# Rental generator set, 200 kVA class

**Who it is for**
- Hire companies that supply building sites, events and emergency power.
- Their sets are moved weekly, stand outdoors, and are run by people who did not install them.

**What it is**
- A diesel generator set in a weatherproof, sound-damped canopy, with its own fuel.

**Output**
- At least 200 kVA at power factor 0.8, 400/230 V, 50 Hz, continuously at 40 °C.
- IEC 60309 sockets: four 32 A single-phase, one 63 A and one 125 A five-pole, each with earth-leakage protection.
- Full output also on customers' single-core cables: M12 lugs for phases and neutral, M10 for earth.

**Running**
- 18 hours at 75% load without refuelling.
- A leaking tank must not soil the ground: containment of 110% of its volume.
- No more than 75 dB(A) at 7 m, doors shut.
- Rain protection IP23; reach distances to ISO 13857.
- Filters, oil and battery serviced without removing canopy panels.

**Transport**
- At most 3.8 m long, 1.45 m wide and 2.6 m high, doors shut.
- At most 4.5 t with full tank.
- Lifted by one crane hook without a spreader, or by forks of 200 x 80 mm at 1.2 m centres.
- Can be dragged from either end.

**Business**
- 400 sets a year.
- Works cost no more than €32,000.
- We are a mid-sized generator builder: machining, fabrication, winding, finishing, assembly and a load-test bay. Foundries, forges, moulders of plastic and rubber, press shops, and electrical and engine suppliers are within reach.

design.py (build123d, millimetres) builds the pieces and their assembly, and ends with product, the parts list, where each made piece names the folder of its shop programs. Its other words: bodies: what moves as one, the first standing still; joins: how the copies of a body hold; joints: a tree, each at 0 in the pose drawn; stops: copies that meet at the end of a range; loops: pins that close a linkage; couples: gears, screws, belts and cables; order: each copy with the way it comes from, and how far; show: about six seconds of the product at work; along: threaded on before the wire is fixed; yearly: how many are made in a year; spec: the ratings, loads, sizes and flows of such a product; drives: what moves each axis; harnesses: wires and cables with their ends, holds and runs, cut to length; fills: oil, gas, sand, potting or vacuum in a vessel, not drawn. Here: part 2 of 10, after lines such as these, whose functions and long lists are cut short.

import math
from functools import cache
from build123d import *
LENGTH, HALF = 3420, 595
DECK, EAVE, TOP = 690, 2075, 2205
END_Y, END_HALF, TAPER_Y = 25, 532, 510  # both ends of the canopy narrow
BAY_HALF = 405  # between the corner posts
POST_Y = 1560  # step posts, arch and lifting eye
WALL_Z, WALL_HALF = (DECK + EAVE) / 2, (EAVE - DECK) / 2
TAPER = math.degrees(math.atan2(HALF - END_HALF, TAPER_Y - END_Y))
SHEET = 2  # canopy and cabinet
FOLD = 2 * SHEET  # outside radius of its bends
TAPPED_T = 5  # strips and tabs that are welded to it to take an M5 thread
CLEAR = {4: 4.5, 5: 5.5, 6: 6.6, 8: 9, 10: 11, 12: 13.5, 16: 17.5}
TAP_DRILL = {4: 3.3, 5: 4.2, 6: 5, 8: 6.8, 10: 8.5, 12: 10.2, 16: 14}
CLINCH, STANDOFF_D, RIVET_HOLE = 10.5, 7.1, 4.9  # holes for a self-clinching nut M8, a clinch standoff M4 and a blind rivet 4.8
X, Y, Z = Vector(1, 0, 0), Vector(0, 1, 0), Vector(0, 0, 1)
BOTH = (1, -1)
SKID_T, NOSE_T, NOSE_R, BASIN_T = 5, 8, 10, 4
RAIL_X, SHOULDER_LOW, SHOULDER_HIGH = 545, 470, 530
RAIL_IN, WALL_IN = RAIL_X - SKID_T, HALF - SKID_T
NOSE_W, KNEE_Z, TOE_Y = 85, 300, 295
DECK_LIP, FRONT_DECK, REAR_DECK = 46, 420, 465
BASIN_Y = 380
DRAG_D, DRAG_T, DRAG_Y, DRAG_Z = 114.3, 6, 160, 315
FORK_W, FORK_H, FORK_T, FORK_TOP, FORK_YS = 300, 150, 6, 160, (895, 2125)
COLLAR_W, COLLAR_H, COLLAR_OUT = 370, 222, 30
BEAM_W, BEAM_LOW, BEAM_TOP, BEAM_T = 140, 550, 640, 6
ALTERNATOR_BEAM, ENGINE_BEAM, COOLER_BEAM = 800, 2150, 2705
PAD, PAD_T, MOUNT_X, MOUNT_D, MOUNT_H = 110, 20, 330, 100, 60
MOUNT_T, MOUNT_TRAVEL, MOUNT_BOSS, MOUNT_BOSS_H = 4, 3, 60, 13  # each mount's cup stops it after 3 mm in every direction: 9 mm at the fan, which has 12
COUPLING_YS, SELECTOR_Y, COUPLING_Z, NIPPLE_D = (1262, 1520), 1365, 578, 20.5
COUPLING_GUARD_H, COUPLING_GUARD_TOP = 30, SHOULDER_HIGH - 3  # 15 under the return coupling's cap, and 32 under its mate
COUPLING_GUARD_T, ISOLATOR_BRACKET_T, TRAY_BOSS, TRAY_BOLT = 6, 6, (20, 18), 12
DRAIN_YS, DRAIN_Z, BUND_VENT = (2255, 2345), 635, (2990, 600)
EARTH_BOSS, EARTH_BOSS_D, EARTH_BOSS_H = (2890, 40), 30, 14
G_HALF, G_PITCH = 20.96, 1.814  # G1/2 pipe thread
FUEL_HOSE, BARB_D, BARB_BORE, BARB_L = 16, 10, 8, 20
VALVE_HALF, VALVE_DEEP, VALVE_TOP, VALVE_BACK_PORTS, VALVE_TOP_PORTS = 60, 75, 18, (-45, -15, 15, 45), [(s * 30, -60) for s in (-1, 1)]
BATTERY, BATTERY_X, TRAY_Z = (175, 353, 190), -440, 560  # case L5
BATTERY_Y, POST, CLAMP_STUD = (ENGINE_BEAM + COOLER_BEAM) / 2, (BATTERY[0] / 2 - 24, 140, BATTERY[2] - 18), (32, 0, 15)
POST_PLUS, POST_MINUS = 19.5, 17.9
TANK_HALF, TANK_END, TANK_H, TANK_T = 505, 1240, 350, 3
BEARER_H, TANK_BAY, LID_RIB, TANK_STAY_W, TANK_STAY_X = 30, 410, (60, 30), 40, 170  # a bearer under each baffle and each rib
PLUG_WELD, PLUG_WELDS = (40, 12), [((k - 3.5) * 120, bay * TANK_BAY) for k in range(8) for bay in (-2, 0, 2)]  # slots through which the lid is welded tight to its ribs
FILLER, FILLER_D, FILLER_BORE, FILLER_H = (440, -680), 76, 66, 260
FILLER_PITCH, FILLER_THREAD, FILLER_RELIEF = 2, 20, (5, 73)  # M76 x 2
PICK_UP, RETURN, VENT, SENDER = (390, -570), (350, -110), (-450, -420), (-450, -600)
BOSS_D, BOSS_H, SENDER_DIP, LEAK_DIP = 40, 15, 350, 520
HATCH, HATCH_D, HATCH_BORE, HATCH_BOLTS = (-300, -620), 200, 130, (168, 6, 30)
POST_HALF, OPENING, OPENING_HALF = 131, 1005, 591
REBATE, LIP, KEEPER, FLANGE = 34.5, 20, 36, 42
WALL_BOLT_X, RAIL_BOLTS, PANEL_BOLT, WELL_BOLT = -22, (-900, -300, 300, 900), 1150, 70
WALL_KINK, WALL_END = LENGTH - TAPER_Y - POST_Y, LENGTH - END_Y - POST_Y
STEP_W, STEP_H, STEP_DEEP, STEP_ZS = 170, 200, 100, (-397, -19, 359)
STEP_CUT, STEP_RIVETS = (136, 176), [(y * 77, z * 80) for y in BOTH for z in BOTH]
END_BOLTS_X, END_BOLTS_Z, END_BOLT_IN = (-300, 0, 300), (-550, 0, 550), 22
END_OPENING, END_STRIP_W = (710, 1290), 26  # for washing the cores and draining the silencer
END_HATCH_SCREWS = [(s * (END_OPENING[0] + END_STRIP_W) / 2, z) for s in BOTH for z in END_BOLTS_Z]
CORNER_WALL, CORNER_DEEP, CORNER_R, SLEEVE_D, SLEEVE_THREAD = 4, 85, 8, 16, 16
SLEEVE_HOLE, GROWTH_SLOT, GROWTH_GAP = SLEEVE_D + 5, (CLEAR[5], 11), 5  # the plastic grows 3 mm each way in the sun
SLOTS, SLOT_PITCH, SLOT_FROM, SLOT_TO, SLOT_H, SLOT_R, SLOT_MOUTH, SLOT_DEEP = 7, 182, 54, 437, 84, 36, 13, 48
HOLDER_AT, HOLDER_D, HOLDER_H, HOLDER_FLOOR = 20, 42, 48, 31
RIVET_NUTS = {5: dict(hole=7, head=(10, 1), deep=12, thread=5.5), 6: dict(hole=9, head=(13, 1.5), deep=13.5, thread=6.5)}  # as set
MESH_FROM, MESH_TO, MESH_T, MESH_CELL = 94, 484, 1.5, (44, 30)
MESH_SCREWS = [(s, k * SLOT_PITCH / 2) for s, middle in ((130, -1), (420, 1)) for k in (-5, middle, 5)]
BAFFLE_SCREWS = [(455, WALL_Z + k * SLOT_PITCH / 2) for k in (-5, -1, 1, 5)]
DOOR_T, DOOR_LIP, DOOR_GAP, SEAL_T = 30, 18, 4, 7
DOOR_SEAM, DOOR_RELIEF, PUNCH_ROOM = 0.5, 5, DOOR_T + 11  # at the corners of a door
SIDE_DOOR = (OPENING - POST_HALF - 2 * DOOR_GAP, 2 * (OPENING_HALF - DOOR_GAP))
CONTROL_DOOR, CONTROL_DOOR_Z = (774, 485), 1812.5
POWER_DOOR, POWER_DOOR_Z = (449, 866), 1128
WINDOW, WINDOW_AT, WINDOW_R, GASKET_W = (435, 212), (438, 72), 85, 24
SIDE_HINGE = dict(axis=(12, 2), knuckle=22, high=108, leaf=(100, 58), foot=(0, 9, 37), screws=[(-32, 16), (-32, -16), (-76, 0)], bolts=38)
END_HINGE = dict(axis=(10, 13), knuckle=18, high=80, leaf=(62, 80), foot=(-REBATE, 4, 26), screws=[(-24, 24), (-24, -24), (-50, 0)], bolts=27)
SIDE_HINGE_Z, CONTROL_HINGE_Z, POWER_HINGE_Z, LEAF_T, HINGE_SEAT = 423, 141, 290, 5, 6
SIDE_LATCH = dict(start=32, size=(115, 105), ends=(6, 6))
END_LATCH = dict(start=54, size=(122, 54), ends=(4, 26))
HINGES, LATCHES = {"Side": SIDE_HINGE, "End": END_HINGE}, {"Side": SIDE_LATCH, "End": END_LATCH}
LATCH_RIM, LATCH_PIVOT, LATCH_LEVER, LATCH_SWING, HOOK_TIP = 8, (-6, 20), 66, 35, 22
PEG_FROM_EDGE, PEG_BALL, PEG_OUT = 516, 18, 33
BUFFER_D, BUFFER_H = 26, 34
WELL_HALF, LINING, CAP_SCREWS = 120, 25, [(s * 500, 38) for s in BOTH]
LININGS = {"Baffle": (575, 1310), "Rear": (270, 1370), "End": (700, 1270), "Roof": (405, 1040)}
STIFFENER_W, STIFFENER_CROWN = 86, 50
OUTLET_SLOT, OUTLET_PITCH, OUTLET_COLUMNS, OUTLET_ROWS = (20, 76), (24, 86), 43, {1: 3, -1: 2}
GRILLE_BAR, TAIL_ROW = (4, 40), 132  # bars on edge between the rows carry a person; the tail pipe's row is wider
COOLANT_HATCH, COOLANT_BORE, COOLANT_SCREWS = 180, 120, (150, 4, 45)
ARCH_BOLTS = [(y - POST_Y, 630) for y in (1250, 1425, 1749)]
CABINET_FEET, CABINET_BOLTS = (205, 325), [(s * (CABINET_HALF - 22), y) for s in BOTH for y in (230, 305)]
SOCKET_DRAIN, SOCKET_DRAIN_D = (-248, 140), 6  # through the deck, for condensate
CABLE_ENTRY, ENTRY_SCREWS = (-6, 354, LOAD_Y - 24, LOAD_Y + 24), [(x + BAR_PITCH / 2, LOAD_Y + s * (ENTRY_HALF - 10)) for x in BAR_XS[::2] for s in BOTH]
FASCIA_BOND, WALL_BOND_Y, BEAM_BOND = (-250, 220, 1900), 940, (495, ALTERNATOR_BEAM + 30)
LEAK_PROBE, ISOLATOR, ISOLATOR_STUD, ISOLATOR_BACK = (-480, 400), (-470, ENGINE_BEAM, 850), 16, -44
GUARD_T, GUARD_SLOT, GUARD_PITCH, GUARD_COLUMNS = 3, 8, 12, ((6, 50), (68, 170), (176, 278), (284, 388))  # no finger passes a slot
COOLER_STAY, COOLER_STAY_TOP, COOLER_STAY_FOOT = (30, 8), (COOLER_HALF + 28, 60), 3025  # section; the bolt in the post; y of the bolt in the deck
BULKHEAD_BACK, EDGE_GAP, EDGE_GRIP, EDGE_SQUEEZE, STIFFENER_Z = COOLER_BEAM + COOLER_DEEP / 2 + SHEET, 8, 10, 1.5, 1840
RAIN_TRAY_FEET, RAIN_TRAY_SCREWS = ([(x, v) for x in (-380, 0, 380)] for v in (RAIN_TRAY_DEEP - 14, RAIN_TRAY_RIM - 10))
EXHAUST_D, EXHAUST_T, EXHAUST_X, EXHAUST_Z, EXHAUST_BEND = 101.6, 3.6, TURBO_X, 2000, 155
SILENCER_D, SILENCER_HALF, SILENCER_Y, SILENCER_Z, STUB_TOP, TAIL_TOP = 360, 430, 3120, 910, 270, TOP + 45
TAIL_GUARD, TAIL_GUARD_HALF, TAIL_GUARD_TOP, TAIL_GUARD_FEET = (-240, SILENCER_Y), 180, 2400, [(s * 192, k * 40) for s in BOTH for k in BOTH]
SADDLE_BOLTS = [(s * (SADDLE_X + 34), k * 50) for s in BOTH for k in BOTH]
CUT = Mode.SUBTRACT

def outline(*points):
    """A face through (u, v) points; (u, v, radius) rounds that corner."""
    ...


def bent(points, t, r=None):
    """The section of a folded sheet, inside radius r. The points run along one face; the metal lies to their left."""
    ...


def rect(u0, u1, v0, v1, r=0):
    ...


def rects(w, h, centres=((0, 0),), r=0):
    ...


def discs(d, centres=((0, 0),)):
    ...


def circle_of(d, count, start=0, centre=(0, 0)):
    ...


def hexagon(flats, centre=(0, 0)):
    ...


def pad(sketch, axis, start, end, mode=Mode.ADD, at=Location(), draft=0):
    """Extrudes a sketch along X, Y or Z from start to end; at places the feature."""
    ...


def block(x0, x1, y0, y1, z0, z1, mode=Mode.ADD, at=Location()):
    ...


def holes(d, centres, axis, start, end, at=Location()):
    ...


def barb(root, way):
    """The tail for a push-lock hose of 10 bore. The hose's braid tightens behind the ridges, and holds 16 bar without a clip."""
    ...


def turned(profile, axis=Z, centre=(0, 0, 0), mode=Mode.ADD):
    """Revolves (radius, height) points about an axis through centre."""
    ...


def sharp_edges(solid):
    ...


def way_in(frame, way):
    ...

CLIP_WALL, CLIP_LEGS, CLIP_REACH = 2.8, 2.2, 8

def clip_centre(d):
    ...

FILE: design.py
@cache
def make_p_clip(d):
    """About its screw; the hose or cable runs along y."""
    x, _, z = clip_centre(d)
    with BuildPart() as clip:
        pad(outline((x, -7.5), (7.5, -7.5, 6), (7.5, 7.5, 6), (x, 7.5)), Z, 0, CLIP_LEGS)
        pad(discs(2 * z - 0.2, [(x, z)]), Y, -8.7, 8.7)
        holes(d, [(x, z)], Y, -8.7, 8.7)
        holes(6.4, [(0, 0)], Z, 0, CLIP_LEGS)
    return clip.part


GLANDS = {20: dict(cable=8, flats=25, high=27, thread=8, nut=(26, 6)), 25: dict(cable=12, flats=30, high=30, thread=9, nut=(32, 6)), 32: dict(cable=16.6, flats=36, high=35, thread=9, nut=(41, 7))}


def gland_holes(size, xs, z, y0, y1):
    """A slit joins the holes of one row, so that no steel closes round a single phase; it is filled with sealant."""
    holes(size + 0.3, [(x, z) for x in xs], Y, y0, y1)
    if len(xs) > 1:
        pad(rect(xs[0], xs[-1], z - 1, z + 1), Y, y0, y1, CUT)


def stud_holes(studs, piece=Location()):
    """For clinch studs; both the studs and the piece are placed in the product."""
    for place in studs:
        holes(6, [(0, 0)], Z, -SHEET, 0, piece.inverse() * place)


@cache
def make_gland(size):
    """Drawn tight on its cable; the wall's outer face lies on z = 0."""
    flats, high = GLANDS[size]["flats"], GLANDS[size]["high"]
    with BuildPart() as gland:
        pad(discs(size), Z, -GLANDS[size]["thread"], 0.4 * high)
        pad(hexagon(flats), Z, 0, 0.24 * high)
        pad(hexagon(flats), Z, 0.36 * high, 0.7 * high)
        turned([(0, 0.7 * high), (flats / 2 - 0.5, 0.7 * high), (flats / 2 - 0.5, high, 4), (0, high)])
        holes(GLANDS[size]["cable"], [(0, 0)], Z, -high, high)
        holes(size - 6, [(0, 0)], Z, -high, 0.55 * high)
    return gland.part


@cache
def make_gland_nut(size):
    flats, high = GLANDS[size]["nut"]
    with BuildPart() as nut:
        pad(hexagon(flats), Z, -SHEET - high, -SHEET)
        holes(size, [(0, 0)], Z, -SHEET - high, -SHEET)
    return nut.part


@cache
def make_grommet(hole):
    r = hole / 2
    with BuildPart() as grommet:
        turned([(r - 4, 2.2, 1.5), (r + 3, 2.2, 1.5), (r + 3, 0), (r, 0), (r, -SHEET), (r + 3, -SHEET), (r + 3, -SHEET - 2.2, 1.5), (r - 4, -SHEET - 2.2, 1.5)])
    return grommet.part


# Skid. Its long pieces have their origin on the floor, under the middle of the control end.

SIDE_SECTION = [(HALF - NOSE_W, 0), (HALF, 0), (HALF, SHOULDER_LOW), (RAIL_X, SHOULDER_HIGH), (RAIL_X, DECK - SKID_T), (HALF, DECK - SKID_T)]
FAR_END = Pos(0, LENGTH, 0) * Rot(0, 0, 180)


@cache
def side_member():
    slope = TOE_Y / KNEE_Z
    behind = NOSE_T * math.hypot(1, slope)
    knee, low = KNEE_Z + (behind - NOSE_T) / slope, 3 * SKID_T
    toe = behind + (KNEE_Z - low) * slope
    end = [(0, DECK), (NOSE_T, DECK), (NOSE_T, knee, NOSE_R), (toe, low), (TOE_Y + 12, low), (TOE_Y + 12, 0), (0, 0)]
    with BuildPart() as side:
        pad(bent(SIDE_SECTION, SKID_T), Y, 0, LENGTH)
        pad(outline(*end) + outline(*[(LENGTH - p[0], *p[1:]) for p in end]), X, 0, HALF, CUT)
        pad(rects(FORK_W, 2 * FORK_TOP, [(y, 0) for y in FORK_YS], 2 * FORK_T), X, 0, HALF, CUT)
        holes(CLEAR[8], [(HALF + WALL_BOLT_X, POST_Y + y) for y in (*RAIL_BOLTS, PANEL_BOLT)], Z, DECK - SKID_T, DECK)
        holes(CLEAR[16], [(POST_Y + y, z) for y, z in ARCH_BOLTS], X, RAIL_IN, RAIL_X)
    return side.part


@cache
def make_side_member_right():
    with BuildPart() as side:
        add(side_member())
        holes(22, [(y, COUPLING_Z) for y in (*COUPLING_YS, SELECTOR_Y)] + [(y, DRAIN_Z) for y in DRAIN_YS] + [BUND_VENT], X, RAIL_IN, RAIL_X)
    return side.part


@cache
def make_side_member_left():
    with BuildPart() as side:
        mirror(side_member(), Plane.YZ)
    return side.part


@cache
def make_nose_plate():
    with BuildPart() as plate:
        pad(bent([(0, DECK), (0, KNEE_Z), (TOE_Y, 0)], NOSE_T, NOSE_R), X, -NOSE_W / 2, NOSE_W / 2)
    return plate.part


def deck_plate(depth):
    pad(bent([(depth, 0), (0, 0), (0, -DECK_LIP)], SKID_T), X, NOSE_W - HALF, HALF - NOSE_W)
    block(-RAIL_IN, RAIL_IN, 3 * SKID_T, depth, -SKID_T, 0)


@cache
def make_front_deck():
    with BuildPart() as deck:
        deck_plate(FRONT_DECK)
        pad(rect(*CABLE_ENTRY, 20) + discs(5, ENTRY_SCREWS), Z, -SKID_T, 0, CUT)
        pad(discs(CLEAR[8], CABINET_BOLTS) + discs(24, [LEAK_PROBE]) + discs(SOCKET_DRAIN_D, [SOCKET_DRAIN]), Z, -SKID_T, 0, CUT)
    return deck.part


@cache
def make_rear_deck():
    with BuildPart() as deck:
        deck_plate(REAR_DECK)
        holes(5, [(x, LENGTH - BULKHEAD_BACK - y) for x, y in RAIN_TRAY_FEET], Z, -SKID_T, 0)
        holes(CLEAR[8], [(x, END_Y + END_BOLT_IN) for x in END_BOLTS_X] + [(x, LENGTH - SILENCER_Y - y) for x, y in SADDLE_BOLTS], Z, -SKID_T, 0)
        holes(8, [(s * COOLER_STAY_TOP[0], LENGTH - COOLER_STAY_FOOT) for s in BOTH], Z, -SKID_T, 0)
        holes(20, [(x, 130) for x in (-450, 0, 450)], Z, -SKID_T, 0)  # rain drains of the discharge chamber
    return deck.part


@cache
def make_basin():
    """Floor and end walls of the bund, about the middle of its underside."""
    end, high = LENGTH / 2 - BASIN_Y, DECK - SKID_T - FORK_TOP
    drop = FORK_TOP + SKID_T * math.tan(math.atan2(HALF - RAIL_X, SHOULDER_HIGH - SHOULDER_LOW) / 2)
    with BuildPart() as basin:
        pad(bent([(-end, high), (-end, 0), (end, 0), (end, high)], BASIN_T), X, -WALL_IN, WALL_IN)
        for s in BOTH:
            pad(outline((s * WALL_IN, 100), (s * WALL_IN, SHOULDER_LOW - drop, SKID_T), (s * RAIL_IN, SHOULDER_HIGH - drop, 2 * SKID_T), (s * RAIL_IN, high), (s * HALF, high), (s * HALF, 100)), Y, -end, end, CUT)
        holes(22, [(0, 30)], Y, end - BASIN_T, end)  # bund drain
    return basin.part


@cache
def make_drag_bar():
    with BuildPart() as bar:
        pad(discs(DRAG_D), X, -WALL_IN, WALL_IN)
        holes(DRAG_D - 2 * DRAG_T, [(0, 0)], X, -WALL_IN, WALL_IN)
    return bar.part


@cache
def make_fork_tube():
    end = HALF + COLLAR_OUT
    with BuildPart() as tube:
        pad(rects(FORK_W, FORK_H, r=2 * FORK_T), X, -end, end)
        pad(rects(FORK_W - 2 * FORK_T, FORK_H - 2 * FORK_T, r=FORK_T), X, -end, end, CUT)
    return tube.part


@cache
def make_fork_collar():
    half, relief = COLLAR_W / 2, 2 * BASIN_T + 0.5
    with BuildPart() as collar:
        pad(bent([(0, -half), (COLLAR_OUT, -half), (COLLAR_OUT, half), (0, half)], BASIN_T), Z, FORK_TOP - FORK_H, COLLAR_H - relief)
        pad(bent([(COLLAR_OUT, FORK_TOP), (COLLAR_OUT, COLLAR_H), (0, COLLAR_H)], BASIN_T), Y, relief - half, half - relief)
        pad(rects(FORK_W + 1, 2 * FORK_TOP + 1, r=2 * FORK_T), X, 0, COLLAR_OUT, CUT)
    return collar.part


@cache
def make_cross_beam():
    half, low = BEAM_W / 2, BEAM_LOW - BEAM_TOP
    with BuildPart() as beam:
        pad(bent([(half, low), (half, 0), (-half, 0), (-half, low)], BEAM_T), X, -RAIL_IN, RAIL_IN)
        holes(24, [(s * MOUNT_X, 0) for s in BOTH], Z, -BEAM_T, 0)
    return beam.part


@cache
def make_mount_pad():
    with BuildPart() as plate:
        pad(rects(PAD, PAD, r=10), Z, 0, PAD_T)
        holes(16, [(0, 0)], Z, 0, PAD_T)
    return plate.part


@cache
def make_tank_bearer():
    with BuildPart() as bearer:
        pad(bent([(40, 0), (40, BEARER_H), (-40, BEARER_H), (-40, 0)], TANK_T), X, -TANK_HALF - 25, TANK_HALF + 25)
    return bearer.part


@cache
def make_battery_tray():
    half, end = BATTERY[0] / 2 + 8, (COOLER_BEAM - ENGINE_BEAM - BEAM_W) / 2
    with BuildPart() as tray:
        pad(bent([(-half, 50), (-half, 0), (half, 0), (half, 50)], 4), Y, -end, end)
    return tray.part


@cache
def make_tray_boss():
    with BuildPart() as boss:
        turned(boss_profile(*TRAY_BOSS, 8))
    return boss.part


@cache
def make_battery_clamp():
    """Bears on the battery's foot ledge and, with its heel, on the tray."""
    with BuildPart() as clamp:
        pad(bent([(29, 0), (29, 22), (-10, 22)], 3), X, -40, 40)
        holes(CLEAR[8], [(0, TRAY_BOLT)], Z, 19, 22)
    return clamp.part


@cache
def make_coupling_guard():
    """Its legs are cut to the slope of the skid's shoulder."""
    out, half = RAIL_X + 62, 152
    with BuildPart() as guard:
        pad(bent([(RAIL_X, -half), (out, -half), (out, half), (RAIL_X, half)], COUPLING_GUARD_T), Z, COUPLING_GUARD_TOP - COUPLING_GUARD_H, COUPLING_GUARD_TOP)
        pad(outline((RAIL_X, SHOULDER_HIGH), (RAIL_X, SHOULDER_LOW), (HALF, SHOULDER_LOW)), Y, -half, half, CUT)
    return guard.part


def boss_profile(d, high, bore):
    return [(bore / 2, 0), (d / 2, 0), (d / 2, high - 1), (d / 2 - 1, high), (bore / 2, high)]


@cache
def make_earth_boss():
    with BuildPart() as boss:
        turned(boss_profile(EARTH_BOSS_D, EARTH_BOSS_H, 10))
    return boss.part


@cache
def make_pipe_boss():
    with BuildPart() as boss:
        turned(boss_profile(BOSS_D, BOSS_H, G_HALF))
    return boss.part


@cache
def make_data_plate():
    with BuildPart() as plate:
        pad(rects(264, 116, r=4), X, 0, 1)
    return plate.part


@cache
def make_tank_trough():
    with BuildPart() as trough:
        pad(bent([(-TANK_HALF, TANK_H), (-TANK_HALF, 0), (TANK_HALF, 0), (TANK_HALF, TANK_H)], TANK_T), Y, -TANK_END, TANK_END)
    return trough.part


def tank_plate():
    half = TANK_HALF - TANK_T
    pad(outline((-half, TANK_H), (-half, TANK_T, TANK_T), (half, TANK_T, TANK_T), (half, TANK_H)), Y, -TANK_T / 2, TANK_T / 2)


@cache
def make_tank_end():
    with BuildPart() as plate:
        tank_plate()
    return plate.part


@cache
def make_tank_baffle():
    with BuildPart() as plate:
        tank_plate()
        holes(120, [(x, z) for x in (-300, 300) for z in (0, TANK_H)] + [(0, TANK_H / 2)], Y, -TANK_T, TANK_T)
    return plate.part


@cache
def make_lid_rib():
    (w, h), end = LID_RIB, TANK_HALF - TANK_T
    with BuildPart() as rib:
        pad(bent([(w / 2, -h), (w / 2, 0), (-w / 2, 0), (-w / 2, -h)], TANK_T), X, -end, end)
    return rib.part


@cache
def make_tank_stay():
    """Holds lid and floor together under the tank's test pressure."""
    low, high = TANK_T, TANK_H - TANK_T
    with BuildPart() as stay:
        pad(bent([(TANK_STAY_W, high), (0, high), (0, low), (TANK_STAY_W, low)], TANK_T), Y, -TANK_STAY_W / 2, TANK_STAY_W / 2)
    return stay.part


@cache
def make_hatch_disc(t, bolt_hole, bore=0):
    """The ring, the gasket or the cover of the tank's cleaning hatch."""
    with BuildPart() as disc:
        pad(discs(HATCH_D), Z, 0, t)
        holes(bolt_hole, circle_of(*HATCH_BOLTS), Z, 0, t)
        if bore:
            holes(bore, [(0, 0)], Z, 0, t)
    return disc.part


@cache
def make_tank_lid():
    with BuildPart() as lid:
        pad(rects(2 * TANK_HALF + 10, 2 * TANK_END, r=5), Z, 0, TANK_T)
        pad(discs(FILLER_BORE, [FILLER]) + discs(HATCH_BORE, [HATCH]) + rects(*PLUG_WELD, PLUG_WELDS, PLUG_WELD[1] / 2), Z, 0, TANK_T, CUT)
        holes(24, [PICK_UP, RETURN, VENT, SENDER], Z, 0, TANK_T)
    return lid.part


@cache
def make_filler_neck():
    r, (wide, root), low = FILLER_D / 2, FILLER_RELIEF, FILLER_H - FILLER_THREAD
    with BuildPart() as neck:
        turned([(FILLER_BORE / 2, 0), (r, 0), (r, low - wide), (root / 2, low - wide), (root / 2, low), (r, low), (r, FILLER_H - 1.5), (r - 1.5, FILLER_H), (FILLER_BORE / 2, FILLER_H)])
    return neck.part


@cache
def make_filler_cap():
    with BuildPart() as cap:
        turned([(0, 0), (FILLER_D / 2, 0), (FILLER_D / 2, -18), (46, -18), (46, 8, 4), (0, 8)])
        pad(rects(70, 12, r=4), Z, 8, 22)
    return cap.part


def tank_fitting(dip):
    """A G1/2 fitting that seats on z = 0, with a tube down into the tank."""
    pad(hexagon(27), Z, 0, 10)
    turned([(0, -dip), (6, -dip), (6, -13), (G_HALF / 2, -13), (G_HALF / 2, 0), (0, 0)])


@cache
def make_dip_tube():
    with BuildPart() as tube:
        tank_fitting(TANK_H - 10)
        barb((0, 0, 10), Z)
        holes(BARB_BORE, [(0, 0)], Z, -TANK_H, 10)
    return tube.part


@cache
def make_tank_vent():
    with BuildPart() as vent:
        tank_fitting(20)
        turned([(0, 10), (8, 10), (8, 240), (22, 240), (22, 275, 6), (0, 275)])
        holes(8, [(0, 0)], Z, -20, 260)
        holes(6, [(0, 252)], X, -22, 22)
    return vent.part


PROBE_SOCKET = (0, -20, 22)


@cache
def make_probe(dip):
    """The tank's level sender, or the bund's leak switch."""
    _, y, z = PROBE_SOCKET
    with BuildPart() as probe:
        tank_fitting(dip)
        turned([(0, 10), (20, 10), (20, 34, 3), (0, 34)])
        pad(rects(11.5, 16.5, [(0, z)]), Y, y, y + 14, CUT)  # Deutsch DT 2
        pad(discs(1.6, [(s * 2.3, z) for s in BOTH]), Y, y + 2, y + 14)
    return probe.part


@cache
def make_drain_plug():
    with BuildPart() as plug:
        turned([(0, -14), (G_HALF / 2, -14), (G_HALF / 2, 0), (13, 0), (13, 4), (0, 4)])
        pad(hexagon(19), Z, 4, 12)
    return plug.part


SHANK = 20


def bulkhead_shank():
    pad(discs(G_HALF), Z, -SHANK, 0)
    barb((0, 0, -SHANK), -Z)
    holes(BARB_BORE, [(0, 0)], Z, -SHANK, 0)


@cache
def make_fuel_coupling():
    with BuildPart() as coupling:
        bulkhead_shank()
        pad(hexagon(27), Z, 0, 18)
        turned([(0, 18), (NIPPLE_D / 2, 18), (NIPPLE_D / 2, 44), (0, 44)])
        holes(8, [(0, 0)], Z, 0, 44)
    return coupling.part


@cache
def make_coupling_cap():
    with BuildPart() as cap:
        turned([(0, 44), (NIPPLE_D / 2 - 0.2, 44), (NIPPLE_D / 2 - 0.2, 20), (36, 20, 3), (36, 51, 8), (0, 51)])
        holes(10, circle_of(76, 10), Z, 20, 51)
    return cap.part


@cache
def make_drain_outlet():
    with BuildPart() as outlet:
        bulkhead_shank()
        pad(hexagon(32), Z, 0, 8)
        pad(hexagon(22), Z, 8, 18)
    return outlet.part


@cache
def make_back_nut():
    with BuildPart() as nut:
        pad(hexagon(27), Z, 0, 7)
        holes(G_HALF, [(0, 0)], Z, 0, 7)
    return nut.part


@cache
def make_selector_body():
    """Six-port valve behind the rail: supply and return change over together. The tank's ports are on top; at the back the engine's lie between the couplings'."""
    with BuildPart() as body:
        pad(rects(2 * VALVE_HALF, 2 * VALVE_TOP, r=4), Z, -VALVE_DEEP, -SKID_T)
        pad(discs(G_HALF), Z, -SKID_T, 10)
        for x in VALVE_BACK_PORTS:
            barb((x, 0, -VALVE_DEEP), -Z)
        for (x, z), engine in zip(VALVE_TOP_PORTS, VALVE_BACK_PORTS[1:3]):
            barb((x, VALVE_TOP, z), Y)
            pad(rects(abs(x - engine) + 12, 24, [((x + engine) / 2, 0)], 5), Z, 6 - VALVE_DEEP, z + 6, CUT)
        holes(10.1, [(0, 0)], Z, -12, 10)
    return body.part


@cache
def make_selector_lever():
    with BuildPart() as lever:
        turned([(0, -12), (5, -12), (5, 22), (13, 22), (13, 40, 3), (0, 40)])
        pad(rect(0, 75, -8, 8, 6), Z, 28, 36)
    return lever.part


@cache
def make_mount_plate():
    """The mount's top, about the face on which the foot stands. Its flange is captive in the cup."""
    low = -MOUNT_BOSS_H - MOUNT_T
    with BuildPart() as plate:
        turned([(0, 45), (8, 45), (8, 0), (MOUNT_BOSS / 2, 0), (MOUNT_BOSS / 2, -MOUNT_BOSS_H), (MOUNT_D / 2, -MOUNT_BOSS_H), (MOUNT_D / 2, low), (0, low)])
    return plate.part


@cache
def make_mount_cup():
    """Its lip stops the flange upward and the foot downward."""
    r, lip, hole = MOUNT_D / 2 + MOUNT_TRAVEL, MOUNT_H - MOUNT_BOSS_H + MOUNT_TRAVEL, MOUNT_BOSS / 2 + MOUNT_TRAVEL
    with BuildPart() as cup:
        turned([(0, -45), (8, -45), (8, 0), (r + MOUNT_T, 0), (r + MOUNT_T, MOUNT_H - MOUNT_TRAVEL, 5), (hole, MOUNT_H - MOUNT_TRAVEL), (hole, lip), (r, lip), (r, MOUNT_T), (0, MOUNT_T)])
    return cup.part


@cache
def make_mount_rubber():
    with BuildPart() as rubber:
        pad(discs(MOUNT_D - 4), Z, MOUNT_T, MOUNT_H - MOUNT_BOSS_H - MOUNT_T)
    return rubber.part


@cache
def make_battery():
    w, l, h = BATTERY
    with BuildPart() as battery:
        pad(rects(w, l, r=4), Z, 0, 19)
        pad(rects(w, l - 20, r=6), Z, 19, h - 18)
        pad(rect(-w / 2, w / 2 - 50, 10 - l / 2, l / 2 - 10, 6), Z, h - 18, h)
        for s, foot in ((-1, POST_PLUS), (1, POST_MINUS)):  # battery posts + and -, taper 1 in 9
            turned([(0, 0), (foot / 2, 0), (foot / 2 - 17 / 18, 17), (0, 17)], Z, (POST[0], s * POST[1], POST[2]))
    return battery.part


@cache
def make_post_clamp(foot):
    """About the foot of its post, drawn tight."""
    x, _, top = CLAMP_STUD
    with BuildPart() as clamp:
        pad(discs(30), Z, 1, top)
        pad(rect(-26, x + 11, -10, 10, 4), Z, 1, top)
        block(-26, 0, -1, 1, 1, top, CUT)
        pad(discs(6, [(-19, 8)]), Y, -18, 14)  # pinch bolt and nut
        for s in BOTH:
            pad(hexagon(10, (-19, 8)), Y, s * 10, s * 15)
        turned([(0, 0), (foot / 2, 0), (foot / 2 - 1, 18), (0, 18)], mode=CUT)
        pad(discs(8, [(x, 0)]), Z, top, top + 16)
    return clamp.part


ISOLATOR_SCREWS = [(s * 27, 0) for s in BOTH]


@cache
def make_isolator_bracket():
    high = ISOLATOR[2] - BEAM_TOP
    with BuildPart() as bracket:
        pad(bent([(0, high + 45), (0, 0), (50, 0)], ISOLATOR_BRACKET_T), Y, -45, 45)
        pad(discs(33, [(0, high)]) + discs(CLEAR[5], [(y, high) for y, _ in ISOLATOR_SCREWS]), X, 0, ISOLATOR_BRACKET_T, CUT)
    return bracket.part


@cache
def make_isolator_body():
    face = -ISOLATOR_BRACKET_T
    with BuildPart() as body:
        pad(rects(70, 60, r=10), Z, ISOLATOR_BACK, face)
        pad(discs(32), Z, face, 14)
        pad(discs(10, [(s * ISOLATOR_STUD, 0) for s in BOTH]), Z, ISOLATOR_BACK - 20, ISOLATOR_BACK)
        holes(5, ISOLATOR_SCREWS, Z, face - 12, face)
        holes(14.1, [(0, 0)], Z, -10, 14)
    return body.part


FUSE_STUD = (0, -60, 14)


@cache
def make_charger_fuse():
    """Its strap lies on the isolator's stud."""
    x, y, top = FUSE_STUD
    with BuildPart() as fuse:
        pad(rect(-10, 10, y, 10, 8), Z, 0, 2)
        pad(rects(22, 22, [(x, y)], 2), Z, -8, top)
        pad(discs(8, [(x, y)]), Z, top, top + 16)
        holes(10.5, [(0, 0)], Z, 0, 2)
    return fuse.part


@cache
def make_isolator_handle():
    with BuildPart() as handle:
        turned([(0, -10), (7, -10), (7, 14.1), (14, 14.1), (14, 22, 2), (0, 22)])
        pad(rect(-6, 6, -20, 50, 5), Z, 20, 36)
    return handle.part


# Side walls, about the middle of the step post's face.

def hinge_bolts(hinge, edge, heights):
    """(y, z) of the bolts that hold the hinges' fixed parts beside a door's edge."""
    return [(edge + sum(hinge["foot"][1:]) / 2, z + s * hinge["bolts"]) for z in heights for s in BOTH]


WALL_HINGE_BOLTS = hinge_bolts(SIDE_HINGE, OPENING - DOOR_GAP, (SIDE_HINGE_Z, -SIDE_HINGE_Z))


@cache
def make_door_rail():
    """The sill; turned over, the header."""
    with BuildPart() as rail:
        pad(bent([(-FLANGE, -WALL_HALF), (0, -WALL_HALF), (0, -OPENING_HALF), (-REBATE, -OPENING_HALF), (-REBATE, LIP - OPENING_HALF)], SHEET), Y, -OPENING, OPENING)
        holes(CLINCH, [(WALL_BOLT_X, y) for y in (*RAIL_BOLTS, WELL_BOLT, -WELL_BOLT)], Z, -WALL_HALF, SHEET - WALL_HALF)
        holes(6, [(WALL_BOLT_X, s * (POST_Y - WALL_BOND_Y)) for s in BOTH], Z, -WALL_HALF, SHEET - WALL_HALF)  # earth stud, for either hand
    return rail.part


def lip_notches(y0, y1, reach=OPENING_HALF):
    for s in BOTH:
        block(-FLANGE, FOLD - REBATE, y0, y1, s * (OPENING_HALF - LIP), s * reach, CUT)


@cache
def make_step_post():
    lip = POST_HALF + KEEPER
    with BuildPart() as post:
        pad(bent([(-REBATE, -lip), (-REBATE, -POST_HALF), (0, -POST_HALF), (0, POST_HALF), (-REBATE, POST_HALF), (-REBATE, lip)], SHEET), Z, -OPENING_HALF, OPENING_HALF)
        lip_notches(-lip, lip)
        pad(rects(STEP_CUT[0] + 1, STEP_CUT[1] + 1, [(0, z) for z in STEP_ZS], 8), X, -SHEET, 0, CUT)
        holes(RIVET_HOLE, [(y, z + step) for y, z in STEP_RIVETS for step in STEP_ZS], X, -SHEET, 0)
    return post.part


@cache
def make_step():
    with BuildPart() as step:
        pad(rects(STEP_W, STEP_H, r=8), X, 0, 3)
        pad(rects(*STEP_CUT, r=8), X, -STEP_DEEP, 0)
        pad(rects(STEP_CUT[0] - 8, STEP_CUT[1] - 8, r=4), X, 4 - STEP_DEEP, 3, CUT)
        pad(rects(5, 4, [(x, 4 - STEP_CUT[1] / 2) for x in (-10, -30, -50, -70)]), Y, -55, 55)  # tread
        holes(RIVET_HOLE, STEP_RIVETS, X, 0, 3)
    return step.part


@cache
def make_jamb():
    """Stands behind the red corner and carries the front door's hinges."""
    back = POST_Y - TAPER_Y - FOLD
    with BuildPart() as jamb:
        pad(bent([(-REBATE, OPENING - LIP), (-REBATE, back), (-REBATE - 25, back)], 3), Z, -WALL_HALF, WALL_HALF)
        lip_notches(OPENING - LIP, OPENING, WALL_HALF)
    return jamb.part


WALL_TAPER = Pos(0, WALL_KINK, 0) * Rot(0, 0, TAPER)
REAR_HOLDER = OPENING - DOOR_GAP + 2 * SIDE_HINGE["axis"][1] + PEG_FROM_EDGE - WALL_KINK - 3


@cache
def make_rear_panel():
    corner, inner = END_HALF - HALF, BAY_HALF - HALF
    with BuildPart() as panel:
        pad(bent([(-REBATE, OPENING - LIP), (-REBATE, OPENING), (0, OPENING), (0, WALL_KINK), (corner, WALL_END), (inner, WALL_END), (inner, WALL_END - FLANGE)], SHEET), Z, -WALL_HALF, WALL_HALF)
        lip_notches(OPENING - LIP, OPENING + SHEET, WALL_HALF)
        for s in BOTH:
            block(-SHEET, 0, OPENING + 8, WALL_KINK - 8, s * (WALL_HALF - 6), s * WALL_HALF, CUT)
        pad(bent([(-FLANGE, -WALL_HALF), (0, -WALL_HALF), (0, WALL_HALF), (-FLANGE, WALL_HALF)], SHEET), Y, OPENING + 10, WALL_KINK - 10)
        holes(CLINCH, [(WALL_BOLT_X, PANEL_BOLT)], Z, -WALL_HALF, WALL_HALF)
        holes(CLINCH, WALL_HINGE_BOLTS, X, -SHEET, 0)
        holes(CLEAR[8], [(WALL_END - END_BOLT_IN, z) for z in END_BOLTS_Z], X, inner, inner + SHEET)
        holes(CLEAR[6], [(REAR_HOLDER, 0)], X, -FOLD, 0, WALL_TAPER)
    return panel.part


@cache
def make_end_panel():
    """Closes the radiator end"""
    with BuildPart() as panel:
        pad(bent([(-BAY_HALF, FLANGE), (-BAY_HALF, 0), (BAY_HALF, 0), (BAY_HALF, FLANGE)], SHEET), Z, FOLD + 1 - WALL_HALF, WALL_HALF - FOLD - 1)
        pad(bent([(FLANGE, WALL_HALF), (0, WALL_HALF), (0, -WALL_HALF), (FLANGE, -WALL_HALF)], SHEET), X, FOLD + 1 - BAY_HALF, BAY_HALF - FOLD - 1)
        holes(CLEAR[8], [(END_BOLT_IN, z) for z in END_BOLTS_Z], X, -BAY_HALF, BAY_HALF)
        holes(CLEAR[8], [(x, END_BOLT_IN) for x in END_BOLTS_X], Z, -WALL_HALF, 0)
        pad(rects(*END_OPENING, r=2), Y, 0, SHEET, CUT)
        holes(CLEAR[8], END_HATCH_SCREWS, Y, 0, SHEET)
    return panel.part


@cache
def make_end_hatch():
    """Comes off from outside. Its folded edges enter the end panel's opening"""
    w, h = END_OPENING[0] / 2, END_OPENING[1] / 2 - 1
    with BuildPart() as hatch:
        pad(bent([(LINING, h), (-SHEET, h), (-SHEET, -h), (LINING, -h)], SHEET), X, 3 - w, w - 3)
        pad(rects(2 * (w + END_STRIP_W), 2 * (h - FOLD - 1), r=4), Y, -SHEET, 0)
        holes(CLEAR[8], END_HATCH_SCREWS, Y, -SHEET, 0)
    return hatch.part


@cache
def make_hatch_strip():
    """Welded behind the end panel, it takes the hatch's screws"""
    with BuildPart() as strip:
        pad(rects(END_STRIP_W, END_OPENING[1] - 10), Y, 0, TAPPED_T)
        holes(8, [(0, z) for z in END_BOLTS_Z], Y, 0, TAPPED_T)
    return strip.part


@cache
def make_lining(where):
    with BuildPart() as foam:
        pad(rects(*LININGS[where]), X, 0, LINING)
    return foam.part


# Red corner, about the middle of its outer front edge. CORNER_FACE lies on its slanted side.

CORNER_FACE = Rot(0, 0, -TAPER)
SLOT_ZS = [(k - (SLOTS - 1) / 2) * SLOT_PITCH for k in range(SLOTS)]
CORNER_SLEEVES = [(POST_Y - END_Y - y, z) for y, z in WALL_HINGE_BOLTS]


def corner_body(inset):
    """The moulding's outside, or with an inset of one wall the room in it."""
    tilt = math.radians(TAPER)
    out, kink, end, post = HALF - END_HALF, TAPER_Y - END_Y, POST_Y - OPENING - END_Y, BAY_HALF - END_HALF
    slanted = lambda y, depth: y * math.tan(tilt) - depth / math.cos(tilt)
    r, back, deep = CORNER_R - inset, REBATE - inset, CORNER_DEEP - inset
    with BuildPart() as cores:
        pad(rects(SLOT_TO - SLOT_FROM + 2 * inset, SLOT_H + 2 * inset, [((SLOT_FROM + SLOT_TO) / 2, z) for z in SLOT_ZS], SLOT_R + inset), X, -SLOT_DEEP - inset, out)
        fillet(cores.edges().group_by(Axis.X)[0], 10 + inset)
    with BuildPart() as body:
        pad(outline((post + inset, inset, r), (slanted(inset, inset), inset, r), (out - inset, kink + inset * math.tan(tilt / 2), 60 - inset), (out - inset, end - inset, r), (out - back, end - inset, r),
                    (out - back, kink + back * math.tan(tilt / 2), 20 + inset), (slanted(deep, back), deep, 10 + inset), (post + inset, deep, r)), Z, inset + GROWTH_GAP - WALL_HALF, WALL_HALF - GROWTH_GAP - inset)
        add(cores.part, mode=CUT)
        depth = lambda edge: -(edge @ 0.5).dot(way_in(CORNER_FACE, X))
        fillet([edge for edge in sharp_edges(body.part) if depth(edge) < inset + 1 and abs((edge @ 0.5).Z) < SLOT_ZS[-1] + SLOT_H], SLOT_MOUTH - inset)
        fillet(sharp_edges(body.part), r - 1)
    return body.part


@cache
def make_red_corner():
    with BuildPart() as corner:
        add(corner_body(0))
        add(corner_body(CORNER_WALL), mode=CUT)
        holes(SLEEVE_HOLE, CORNER_SLEEVES, X, 0, HALF - END_HALF)
        holes(RIVET_NUTS[6]["hole"], [(HOLDER_AT, 0)], X, -CORNER_WALL - 1, 0, CORNER_FACE)
        holes(RIVET_NUTS[5]["hole"], MESH_SCREWS, X, -REBATE, CORNER_WALL + 1 - REBATE, CORNER_FACE)
        holes(RIVET_NUTS[5]["hole"], [(x - END_HALF, z - WALL_Z) for x, z in BAFFLE_SCREWS], Y, CORNER_DEEP - CORNER_WALL - 1, CORNER_DEEP)
    return corner.part


@cache
def make_inlet_mesh():
    w, h = MESH_CELL
    cells = [(MESH_FROM + 28 + (k + row % 2 / 2) * w, z + row * h / 2) for z in SLOT_ZS for row in range(-3, 4) for k in range(8)]
    u, v = w / 2 - 2.2, h / 2 - 1.5
    with BuildPart() as mesh:
        pad(rect(MESH_FROM, MESH_TO, SLOT_ZS[0] - 70, SLOT_ZS[-1] + 70, 5), X, -MESH_T, 0)
        pad([face for s, z in cells for face in outline((s - u, z), (s, z - v), (s + u, z), (s, z + v))] + rects(*GROWTH_SLOT, MESH_SCREWS, CLEAR[5] / 2), X, -MESH_T, 0, CUT)
    return mesh.part


@cache
def make_hinge_sleeve():
    """Welded to the jamb, it carries a hinge through the red corner"""
    r, core, end = SLEEVE_D / 2, TAP_DRILL[8] / 2, REBATE - SLEEVE_THREAD
    with BuildPart() as sleeve:
        turned([(core, 0), (r, 0), (r, REBATE), (4, REBATE), (4, end), (core, end)])
    return sleeve.part


@cache
def make_door_holder():
    """Its rubber lip closes behind the peg's ball, and keeps the door open in wind."""
    ball = PEG_BALL / 2
    cup = [(ball + 2, HOLDER_H), (ball - 1, HOLDER_H - 3), (ball + 0.5, HOLDER_H - 6), (ball + 0.5, HOLDER_FLOOR), (0, HOLDER_FLOOR)]
    with BuildPart() as holder:
        turned([(0, -16), (3, -16), (3, 0), (12, 0), (HOLDER_D / 2, 4), (HOLDER_D / 2, HOLDER_H, 5), *cup])
    return holder.part


@cache
def make_door_peg():
    with BuildPart() as peg:
        turned([(0, -12), (3, -12), (3, 0), (14, 0), (14, 12, 3), (6, 18), (6, PEG_OUT), (0, PEG_OUT)])
        with Locations((0, 0, PEG_OUT)):
            Sphere(PEG_BALL / 2)
    return peg.part


@cache
def make_door_buffer():
    with BuildPart() as buffer:
        turned([(0, -16), (3, -16), (3, 0), (BUFFER_D / 2, 0), (BUFFER_D / 2, BUFFER_H, 6), (0, BUFFER_H)])
    return buffer.part

# Doors, about the middle of the free edge of their outer face.

def latch_outline(latch, inset=0):
    y0, (w, h), (near, far) = latch["start"], latch["size"], (max(r - inset, 2) for r in latch["ends"])
    return outline((y0 + inset, inset - h / 2, near), (y0 + w - inset, inset - h / 2, far), (y0 + w - inset, h / 2 - inset, far), (y0 + inset, h / 2 - inset, near))


def latch_screw(latch):
    return latch["start"] + latch["size"][0] * 0.62, 0


def leaf_screws(hinge, width, height):
    return [(width + y, s * height + z) for s in BOTH for y, z in hinge["screws"]]


def window_outline(inset):
    return rects(WINDOW[0] - 2 * inset, WINDOW[1] - 2 * inset, [WINDOW_AT], WINDOW_R - inset)


def door_pan(size, latch, hinge, hinge_z):
    """A pan with four returned edges, pierced for its latch and hinges. Its flanges lap at the corners, which are welded tight and dressed."""
    w, h, relief = size[0], size[1] / 2, DOOR_RELIEF
    pad(bent([(-DOOR_T, DOOR_LIP - h), (-DOOR_T, -h), (0, -h), (0, h), (-DOOR_T, h), (-DOOR_T, h - DOOR_LIP)], SHEET), Y, relief, w - relief)
    for y0, y1 in ((0, PUNCH_ROOM), (w - PUNCH_ROOM, w)):  # the corner plates fill these
        block(-DOOR_T, relief - DOOR_T, y0, y1, -h, h, CUT)
    pad(bent([(-DOOR_T, DOOR_LIP), (-DOOR_T, 0), (0, 0), (0, w), (-DOOR_T, w), (-DOOR_T, w - DOOR_LIP)], SHEET), Z, relief - h, h - relief)
    pad(rects(w, SHEET, [(w / 2, s * (h - SHEET / 2)) for s in BOTH]) + rects(SHEET, 2 * (h - SHEET - DOOR_SEAM), [(SHEET / 2, 0), (w - SHEET / 2, 0)]), X, relief - DOOR_T, -relief)
    pad(latch_outline(latch, LATCH_RIM - 0.5), X, -SHEET, 0, CUT)
    holes(CLEAR[6], leaf_screws(hinge, w, hinge_z), X, -SHEET, 0)


@cache
def make_door_corner():
    """Welded tight between a door's returns and ground flush with them, so that the seal has an unbroken seat"""
    with BuildPart() as plate:
        pad(outline((0, 0), (PUNCH_ROOM, 0), (PUNCH_ROOM, DOOR_LIP), (DOOR_LIP, DOOR_LIP), (DOOR_LIP, DOOR_RELIEF), (0, DOOR_RELIEF)), X, -DOOR_RELIEF / 2, DOOR_RELIEF / 2)
    return plate.part


@cache
def make_side_door():
    with BuildPart() as door:
        door_pan(SIDE_DOOR, SIDE_LATCH, SIDE_HINGE, SIDE_HINGE_Z)
        holes(CLEAR[6], [(SIDE_DOOR[0] - PEG_FROM_EDGE, 0)], X, -SHEET, 0)
    return door.part


@cache
def make_control_door():
    with BuildPart() as door:
        door_pan(CONTROL_DOOR, END_LATCH, END_HINGE, CONTROL_HINGE_Z)
        pad(window_outline(8), X, -SHEET, 0, CUT)
    return door.part


@cache
def make_power_door():
    with BuildPart() as door:
        door_pan(POWER_DOOR, END_LATCH, END_HINGE, POWER_HINGE_Z)
    return door.part


@cache
def make_door_seal(w, h):
    with BuildPart() as seal:
        pad(rects(w - 10, h - 10, [(w / 2, 0)], 4), X, -DOOR_T - SEAL_T, -DOOR_T)
        pad(rects(w - 30, h - 30, [(w / 2, 0)], 2), X, -DOOR_T - SEAL_T, -DOOR_T, CUT)
    return seal.part


@cache
def make_door_lining():
    (w, h), edge = SIDE_DOOR, DOOR_LIP + 1
    with BuildPart() as foam:
        pad(rect(edge, w - edge, edge - h / 2, h / 2 - edge), X, -SHEET - LINING, -SHEET)
        pad(rects(330, 150) + rects(200, 70, [(w, s * SIDE_HINGE_Z) for s in BOTH]) + discs(30, [(w - PEG_FROM_EDGE, 0)]), X, -DOOR_T, 0, CUT)
    return foam.part


@cache
def make_window_gasket():
    with BuildPart() as gasket:
        pad(window_outline(0), X, -8, 6)
        pad(window_outline(GASKET_W), X, -8, 6, CUT)
        fillet(gasket.edges().group_by(Axis.X)[-1], 4)
        for outer, inner, x0, x1 in ((-1, 8, -SHEET, 0), (15, GASKET_W + 1, -3, 1)):  # grooves for the door and the pane
            pad([Face(window_outline(outer)[0].outer_wire(), [window_outline(inner)[0].outer_wire()])], X, x0, x1, CUT)
    return gasket.part


@cache
def make_window_pane():
    with BuildPart() as pane:
        pad(window_outline(16), X, -3, 1)
    return pane.part


@cache
def make_hinge_fixed(kind):
    """About the door's hinge edge. The pin is part of it."""
    hinge = HINGES[kind]
    (x, y), d, half, (base, y0, y1) = hinge["axis"], hinge["knuckle"], hinge["high"] / 2, hinge["foot"]
    with BuildPart() as part:
        pad(rect(base, x - 1, y0, y1, 2), Z, -half, half)
        pad(discs(d, [(x, y)]), Z, -half, half)
        pad(discs(d + 1, [(x, y)]), Z, -half / 2, half / 2, CUT)
        block(x - d / 2 + 3, x + d, y0, y1, -half / 2, half / 2, CUT)
        pad(discs(8, [(x, y)]), Z, -half, half)
        if kind == "Side":
            holes(CLEAR[8], hinge_bolts(hinge, 0, [0]), X, base, x)
            holes(15, hinge_bolts(hinge, 0, [0]), X, HINGE_SEAT, x)
        else:
            holes(8, hinge_bolts(hinge, 0, [0]), X, base, base + 16)
    return part.part


@cache
def make_hinge_leaf(kind):
    hinge = HINGES[kind]
    (x, y), (reach, high), half = hinge["axis"], hinge["leaf"], hinge["high"] / 4 - 0.1
    with BuildPart() as leaf:
        pad(outline((-12, -high / 2), (-12, high / 2), (-reach, high / 2, 0.48 * high), (-reach, -high / 2, 0.48 * high)), X, 0, LEAF_T)
        pad(outline((0, -13), (LEAF_T, -13), (x + 2, y), (x - 4, y), (0, min(y - 4, 0))), Z, -half, half)
        pad(discs(hinge["knuckle"], [(x, y)]), Z, -half, half)
        holes(8.1, [(x, y)], Z, -half, half)
        holes(CLEAR[6], hinge["screws"], X, 0, LEAF_T)
    return leaf.part


@cache
def make_hinge_plate(kind):
    """Takes a hinge's three screws behind the door's skin"""
    screws = HINGES[kind]["screws"]
    ys, zs = zip(*screws)
    with BuildPart() as plate:
        pad(rect(min(ys) - 10, max(ys) + 10, min(zs) - 10, max(zs) + 10, 5), X, -SHEET - TAPPED_T, -SHEET)
        holes(6, screws, X, -SHEET - TAPPED_T, -SHEET)
    return plate.part


@cache
def make_latch_body(kind):
    latch = LATCHES[kind]
    x, y = LATCH_PIVOT[0], latch["start"] + LATCH_PIVOT[1]
    swing, half = math.radians(LATCH_SWING), latch["size"][1] / 2 - LATCH_RIM
    with BuildPart() as body:
        pad(latch_outline(latch), X, 0, 3)
        pad(latch_outline(latch, LATCH_RIM), X, -22, 0)
        pad(latch_outline(latch, LATCH_RIM + 3), X, -16, 3, CUT)
        pad(latch_outline(latch, LATCH_RIM + 4), X, -16, 2)
        block(-16, 2, latch["start"] + LATCH_RIM + 3.5, y + LATCH_LEVER + 1, 3.5 - half, half - 3.5, CUT)
        block(-22, -16, y - 2.5, y + (22 + x) * math.tan(swing) + 2.5 / math.cos(swing), -8.5, 8.5, CUT)  # its ends stop the hook
        holes(6.1, [(x, y)], Z, 0.5 - half, half - 0.5)
        holes(5, [latch_screw(latch)], X, -22, -16)
    return body.part


@cache
def make_latch_paddle(kind):
    latch = LATCHES[kind]
    x, y = LATCH_PIVOT[0], latch["start"] + LATCH_PIVOT[1]
    half, catch = latch["size"][1] / 2 - LATCH_RIM, -REBATE - SHEET
    with BuildPart() as paddle:
        pad(rect(y - 3, y + LATCH_LEVER, 4 - half, half - 4, 4), X, -3, 2)
        pad(discs(6, [(x, y)]), Z, 0.6 - half, half - 0.6)
        pad(discs(11, [(x, y)]), Z, 4 - half, half - 4)
        pad(outline((x, y + 2.5), (catch - 4, y + 2.5, 3), (catch - 4, HOOK_TIP + 3), (catch - 1, HOOK_TIP), (catch, HOOK_TIP), (catch, y - 2.5), (x, y - 2.5)), Z, -8, 8)
        pad(discs(16, [(y + 20, 0)]), X, 2, 4)  # lock barrel
        block(1, 4, y + 19, y + 21, -5, 5, CUT)
    return paddle.part


@cache
def make_latch_stirrup(kind):
    """Bears on the back of the door; one screw draws the latch in."""
    latch = LATCHES[kind]
    y, half = latch_screw(latch)[0], latch["size"][1] / 2
    with BuildPart() as stirrup:
        pad(bent([(-SHEET, half), (-25, half), (-25, -half), (-SHEET, -half)], 2), Y, y - 10, y + 10)
        holes(CLEAR[5], [(y, 0)], X, -25, -23)
    return stirrup.part


# Roofs, about the middle of their outer end at the eave; y runs inward.

ROOF_H, HIP = TOP - EAVE, TAPER_Y - END_Y
FRONT_ROOF, REAR_ROOF = POST_Y - WELL_HALF - END_Y, WALL_END - WELL_HALF
FRONT_ROOF_BOLTS = [(s * (HALF + WALL_BOLT_X), POST_Y - END_Y + y) for s in BOTH for y in RAIL_BOLTS[:2]]
REAR_ROOF_BOLTS = [(s * (HALF + WALL_BOLT_X), WALL_END - y) for s in BOTH for y in (*RAIL_BOLTS[2:], PANEL_BOLT)]
GRILLE_BAR_YS = [SILENCER_Y - s * (TAIL_ROW / 2 + k * OUTLET_PITCH[1]) for s, rows in OUTLET_ROWS.items() for k in range(rows + (s > 0))]


def hip_cut(side, wing):
    """Trims the roof's slope, or the cap's wing, square to its face along the line where their inner faces meet."""
    slope, upright = Vector(side * ROOF_H, 0, HALF - END_HALF).normalized(), Vector(side * HIP, END_HALF - HALF, 0).normalized()
    inward = (slope + upright) * (-SHEET / (1 + slope.dot(upright)))
    high, low = Vector(side * END_HALF, 0, ROOF_H) + inward, Vector(side * HALF, HIP, 0) + inward
    normal, away = (upright, Z * ROOF_H) if wing else (slope, Y * -2 * HIP)
    start = high + (low - high) * (0.012 if wing else 0)
    extrude(Face(Wire.make_polygon([p - normal for p in (start, low, low + away, start + away)])), amount=SHEET + 2, dir=normal, mode=CUT)


def roof_skin(length, bolts):
    lean = (HALF - END_HALF) / ROOF_H
    pad(bent([(HALF - FLANGE, 0), (HALF, 0), (END_HALF, ROOF_H), (-END_HALF, ROOF_H), (-HALF, 0), (FLANGE - HALF, 0)], SHEET), Y, SHEET, length - FOLD - 1)
    for s in BOTH:
        hip_cut(s, False)
        block(s * (END_HALF - FOLD), s * HALF, 0, 24, 0, ROOF_H, CUT)
        block(s * (HALF - FLANGE), s * HALF, 0, HIP, 0, FOLD, CUT)
        block(-10, 10, 0, HIP, 0, 9, CUT, Pos(s * HALF, 0, 0) * Rot(0, -s * math.degrees(math.atan(lean)), 0))
    pad(bent([(length, 0), (length, ROOF_H), (length - 20, ROOF_H)], SHEET), X, FOLD - END_HALF, END_HALF - FOLD)
    top = HALF - lean * (ROOF_H - 6)
    pad(outline((-HALF, 0), (HALF, 0), (top, ROOF_H - 6), (-top, ROOF_H - 6)), Y, length - SHEET, length)
    holes(CLINCH, bolts, Z, 0, SHEET)


@cache
def make_front_roof():
    with BuildPart() as roof:
        roof_skin(FRONT_ROOF, FRONT_ROOF_BOLTS)
    return roof.part


@cache
def make_rear_roof():
    tail, hatch = (EXHAUST_X, LENGTH - END_Y - SILENCER_Y), (0, LENGTH - END_Y - COOLER_BEAM)
    (across, along), (w, length) = OUTLET_PITCH, OUTLET_SLOT
    columns = [(k - OUTLET_COLUMNS // 2) * across for k in range(OUTLET_COLUMNS)]
    slots = rects(w, length, [(x, tail[1] + s * (TAIL_ROW / 2 + (k + 0.5) * along)) for x in columns for s, rows in OUTLET_ROWS.items() for k in range(rows)])
    slots += rects(w, TAIL_ROW - along + length, [(x, tail[1]) for x in columns[::2] if abs(x - tail[0]) > EXHAUST_D / 2 + 30])
    with BuildPart() as roof:
        roof_skin(REAR_ROOF, REAR_ROOF_BOLTS)
        pad(slots, Z, ROOF_H - SHEET, ROOF_H, CUT)
        holes(EXHAUST_D + 14, [tail], Z, ROOF_H - SHEET, ROOF_H)
        holes(CLINCH, [(x - TAIL_GUARD[0], tail[1] + y) for x, y in TAIL_GUARD_FEET], Z, ROOF_H - SHEET, ROOF_H)
        holes(COOLANT_BORE, [hatch], Z, ROOF_H - SHEET, ROOF_H)  # over the coolant filler
    return roof.part


@cache
def make_tail_guard():
    """One half, about the guard's middle on the roof. Only its foot touches the roof."""
    a, low, high = TAIL_GUARD_HALF, FOLD + 1, TAIL_GUARD_TOP - TOP
    openings = [(u, z) for u in (-112, 0, 112) for z in range(24, high - 20, 2 * GUARD_SLOT)]
    with BuildPart() as guard:
        pad(bent([(a, SHEET - a), (a, a), (-a, a)], SHEET), Z, low, high)
        pad(bent([(a - SHEET, low + 5), (a - SHEET, 0), (a + 24, 0)], SHEET), Y, -55, 55)
        pad(rects(100, GUARD_SLOT, openings), X, a - SHEET, a, CUT)
        pad(rects(100, GUARD_SLOT, openings), Y, a - SHEET, a, CUT)
        holes(CLEAR[8], [(x, y) for x, y in TAIL_GUARD_FEET if x > 0], Z, 0, SHEET)
    return guard.part


@cache
def make_grille_bar():
    t, deep = GRILLE_BAR
    with BuildPart() as bar:
        block(FOLD - END_HALF, END_HALF - FOLD, -t / 2, t / 2, -deep, 0)
    return bar.part


@cache
def make_stiffener():
    """A top-hat section across the roofs and the bulkhead"""
    w, crown, end = STIFFENER_W / 2, STIFFENER_CROWN / 2 - SHEET, LININGS["Roof"][1] / 2
    with BuildPart() as hat:
        pad(bent([(-w, 0), (-crown, 0), (-crown, LINING - SHEET), (crown, LINING - SHEET), (crown, 0), (w, 0)], SHEET), X, -end, end)
    return hat.part


@cache
def make_coolant_disc(t, screw_hole, bore=0):
    """The ring, the gasket or the cover of the hatch over the radiator's cap"""
    with BuildPart() as disc:
        pad(discs(COOLANT_HATCH), Z, 0, t)
        holes(screw_hole, circle_of(*COOLANT_SCREWS), Z, 0, t)
        if bore:
            holes(bore, [(0, 0)], Z, 0, t)
    return disc.part
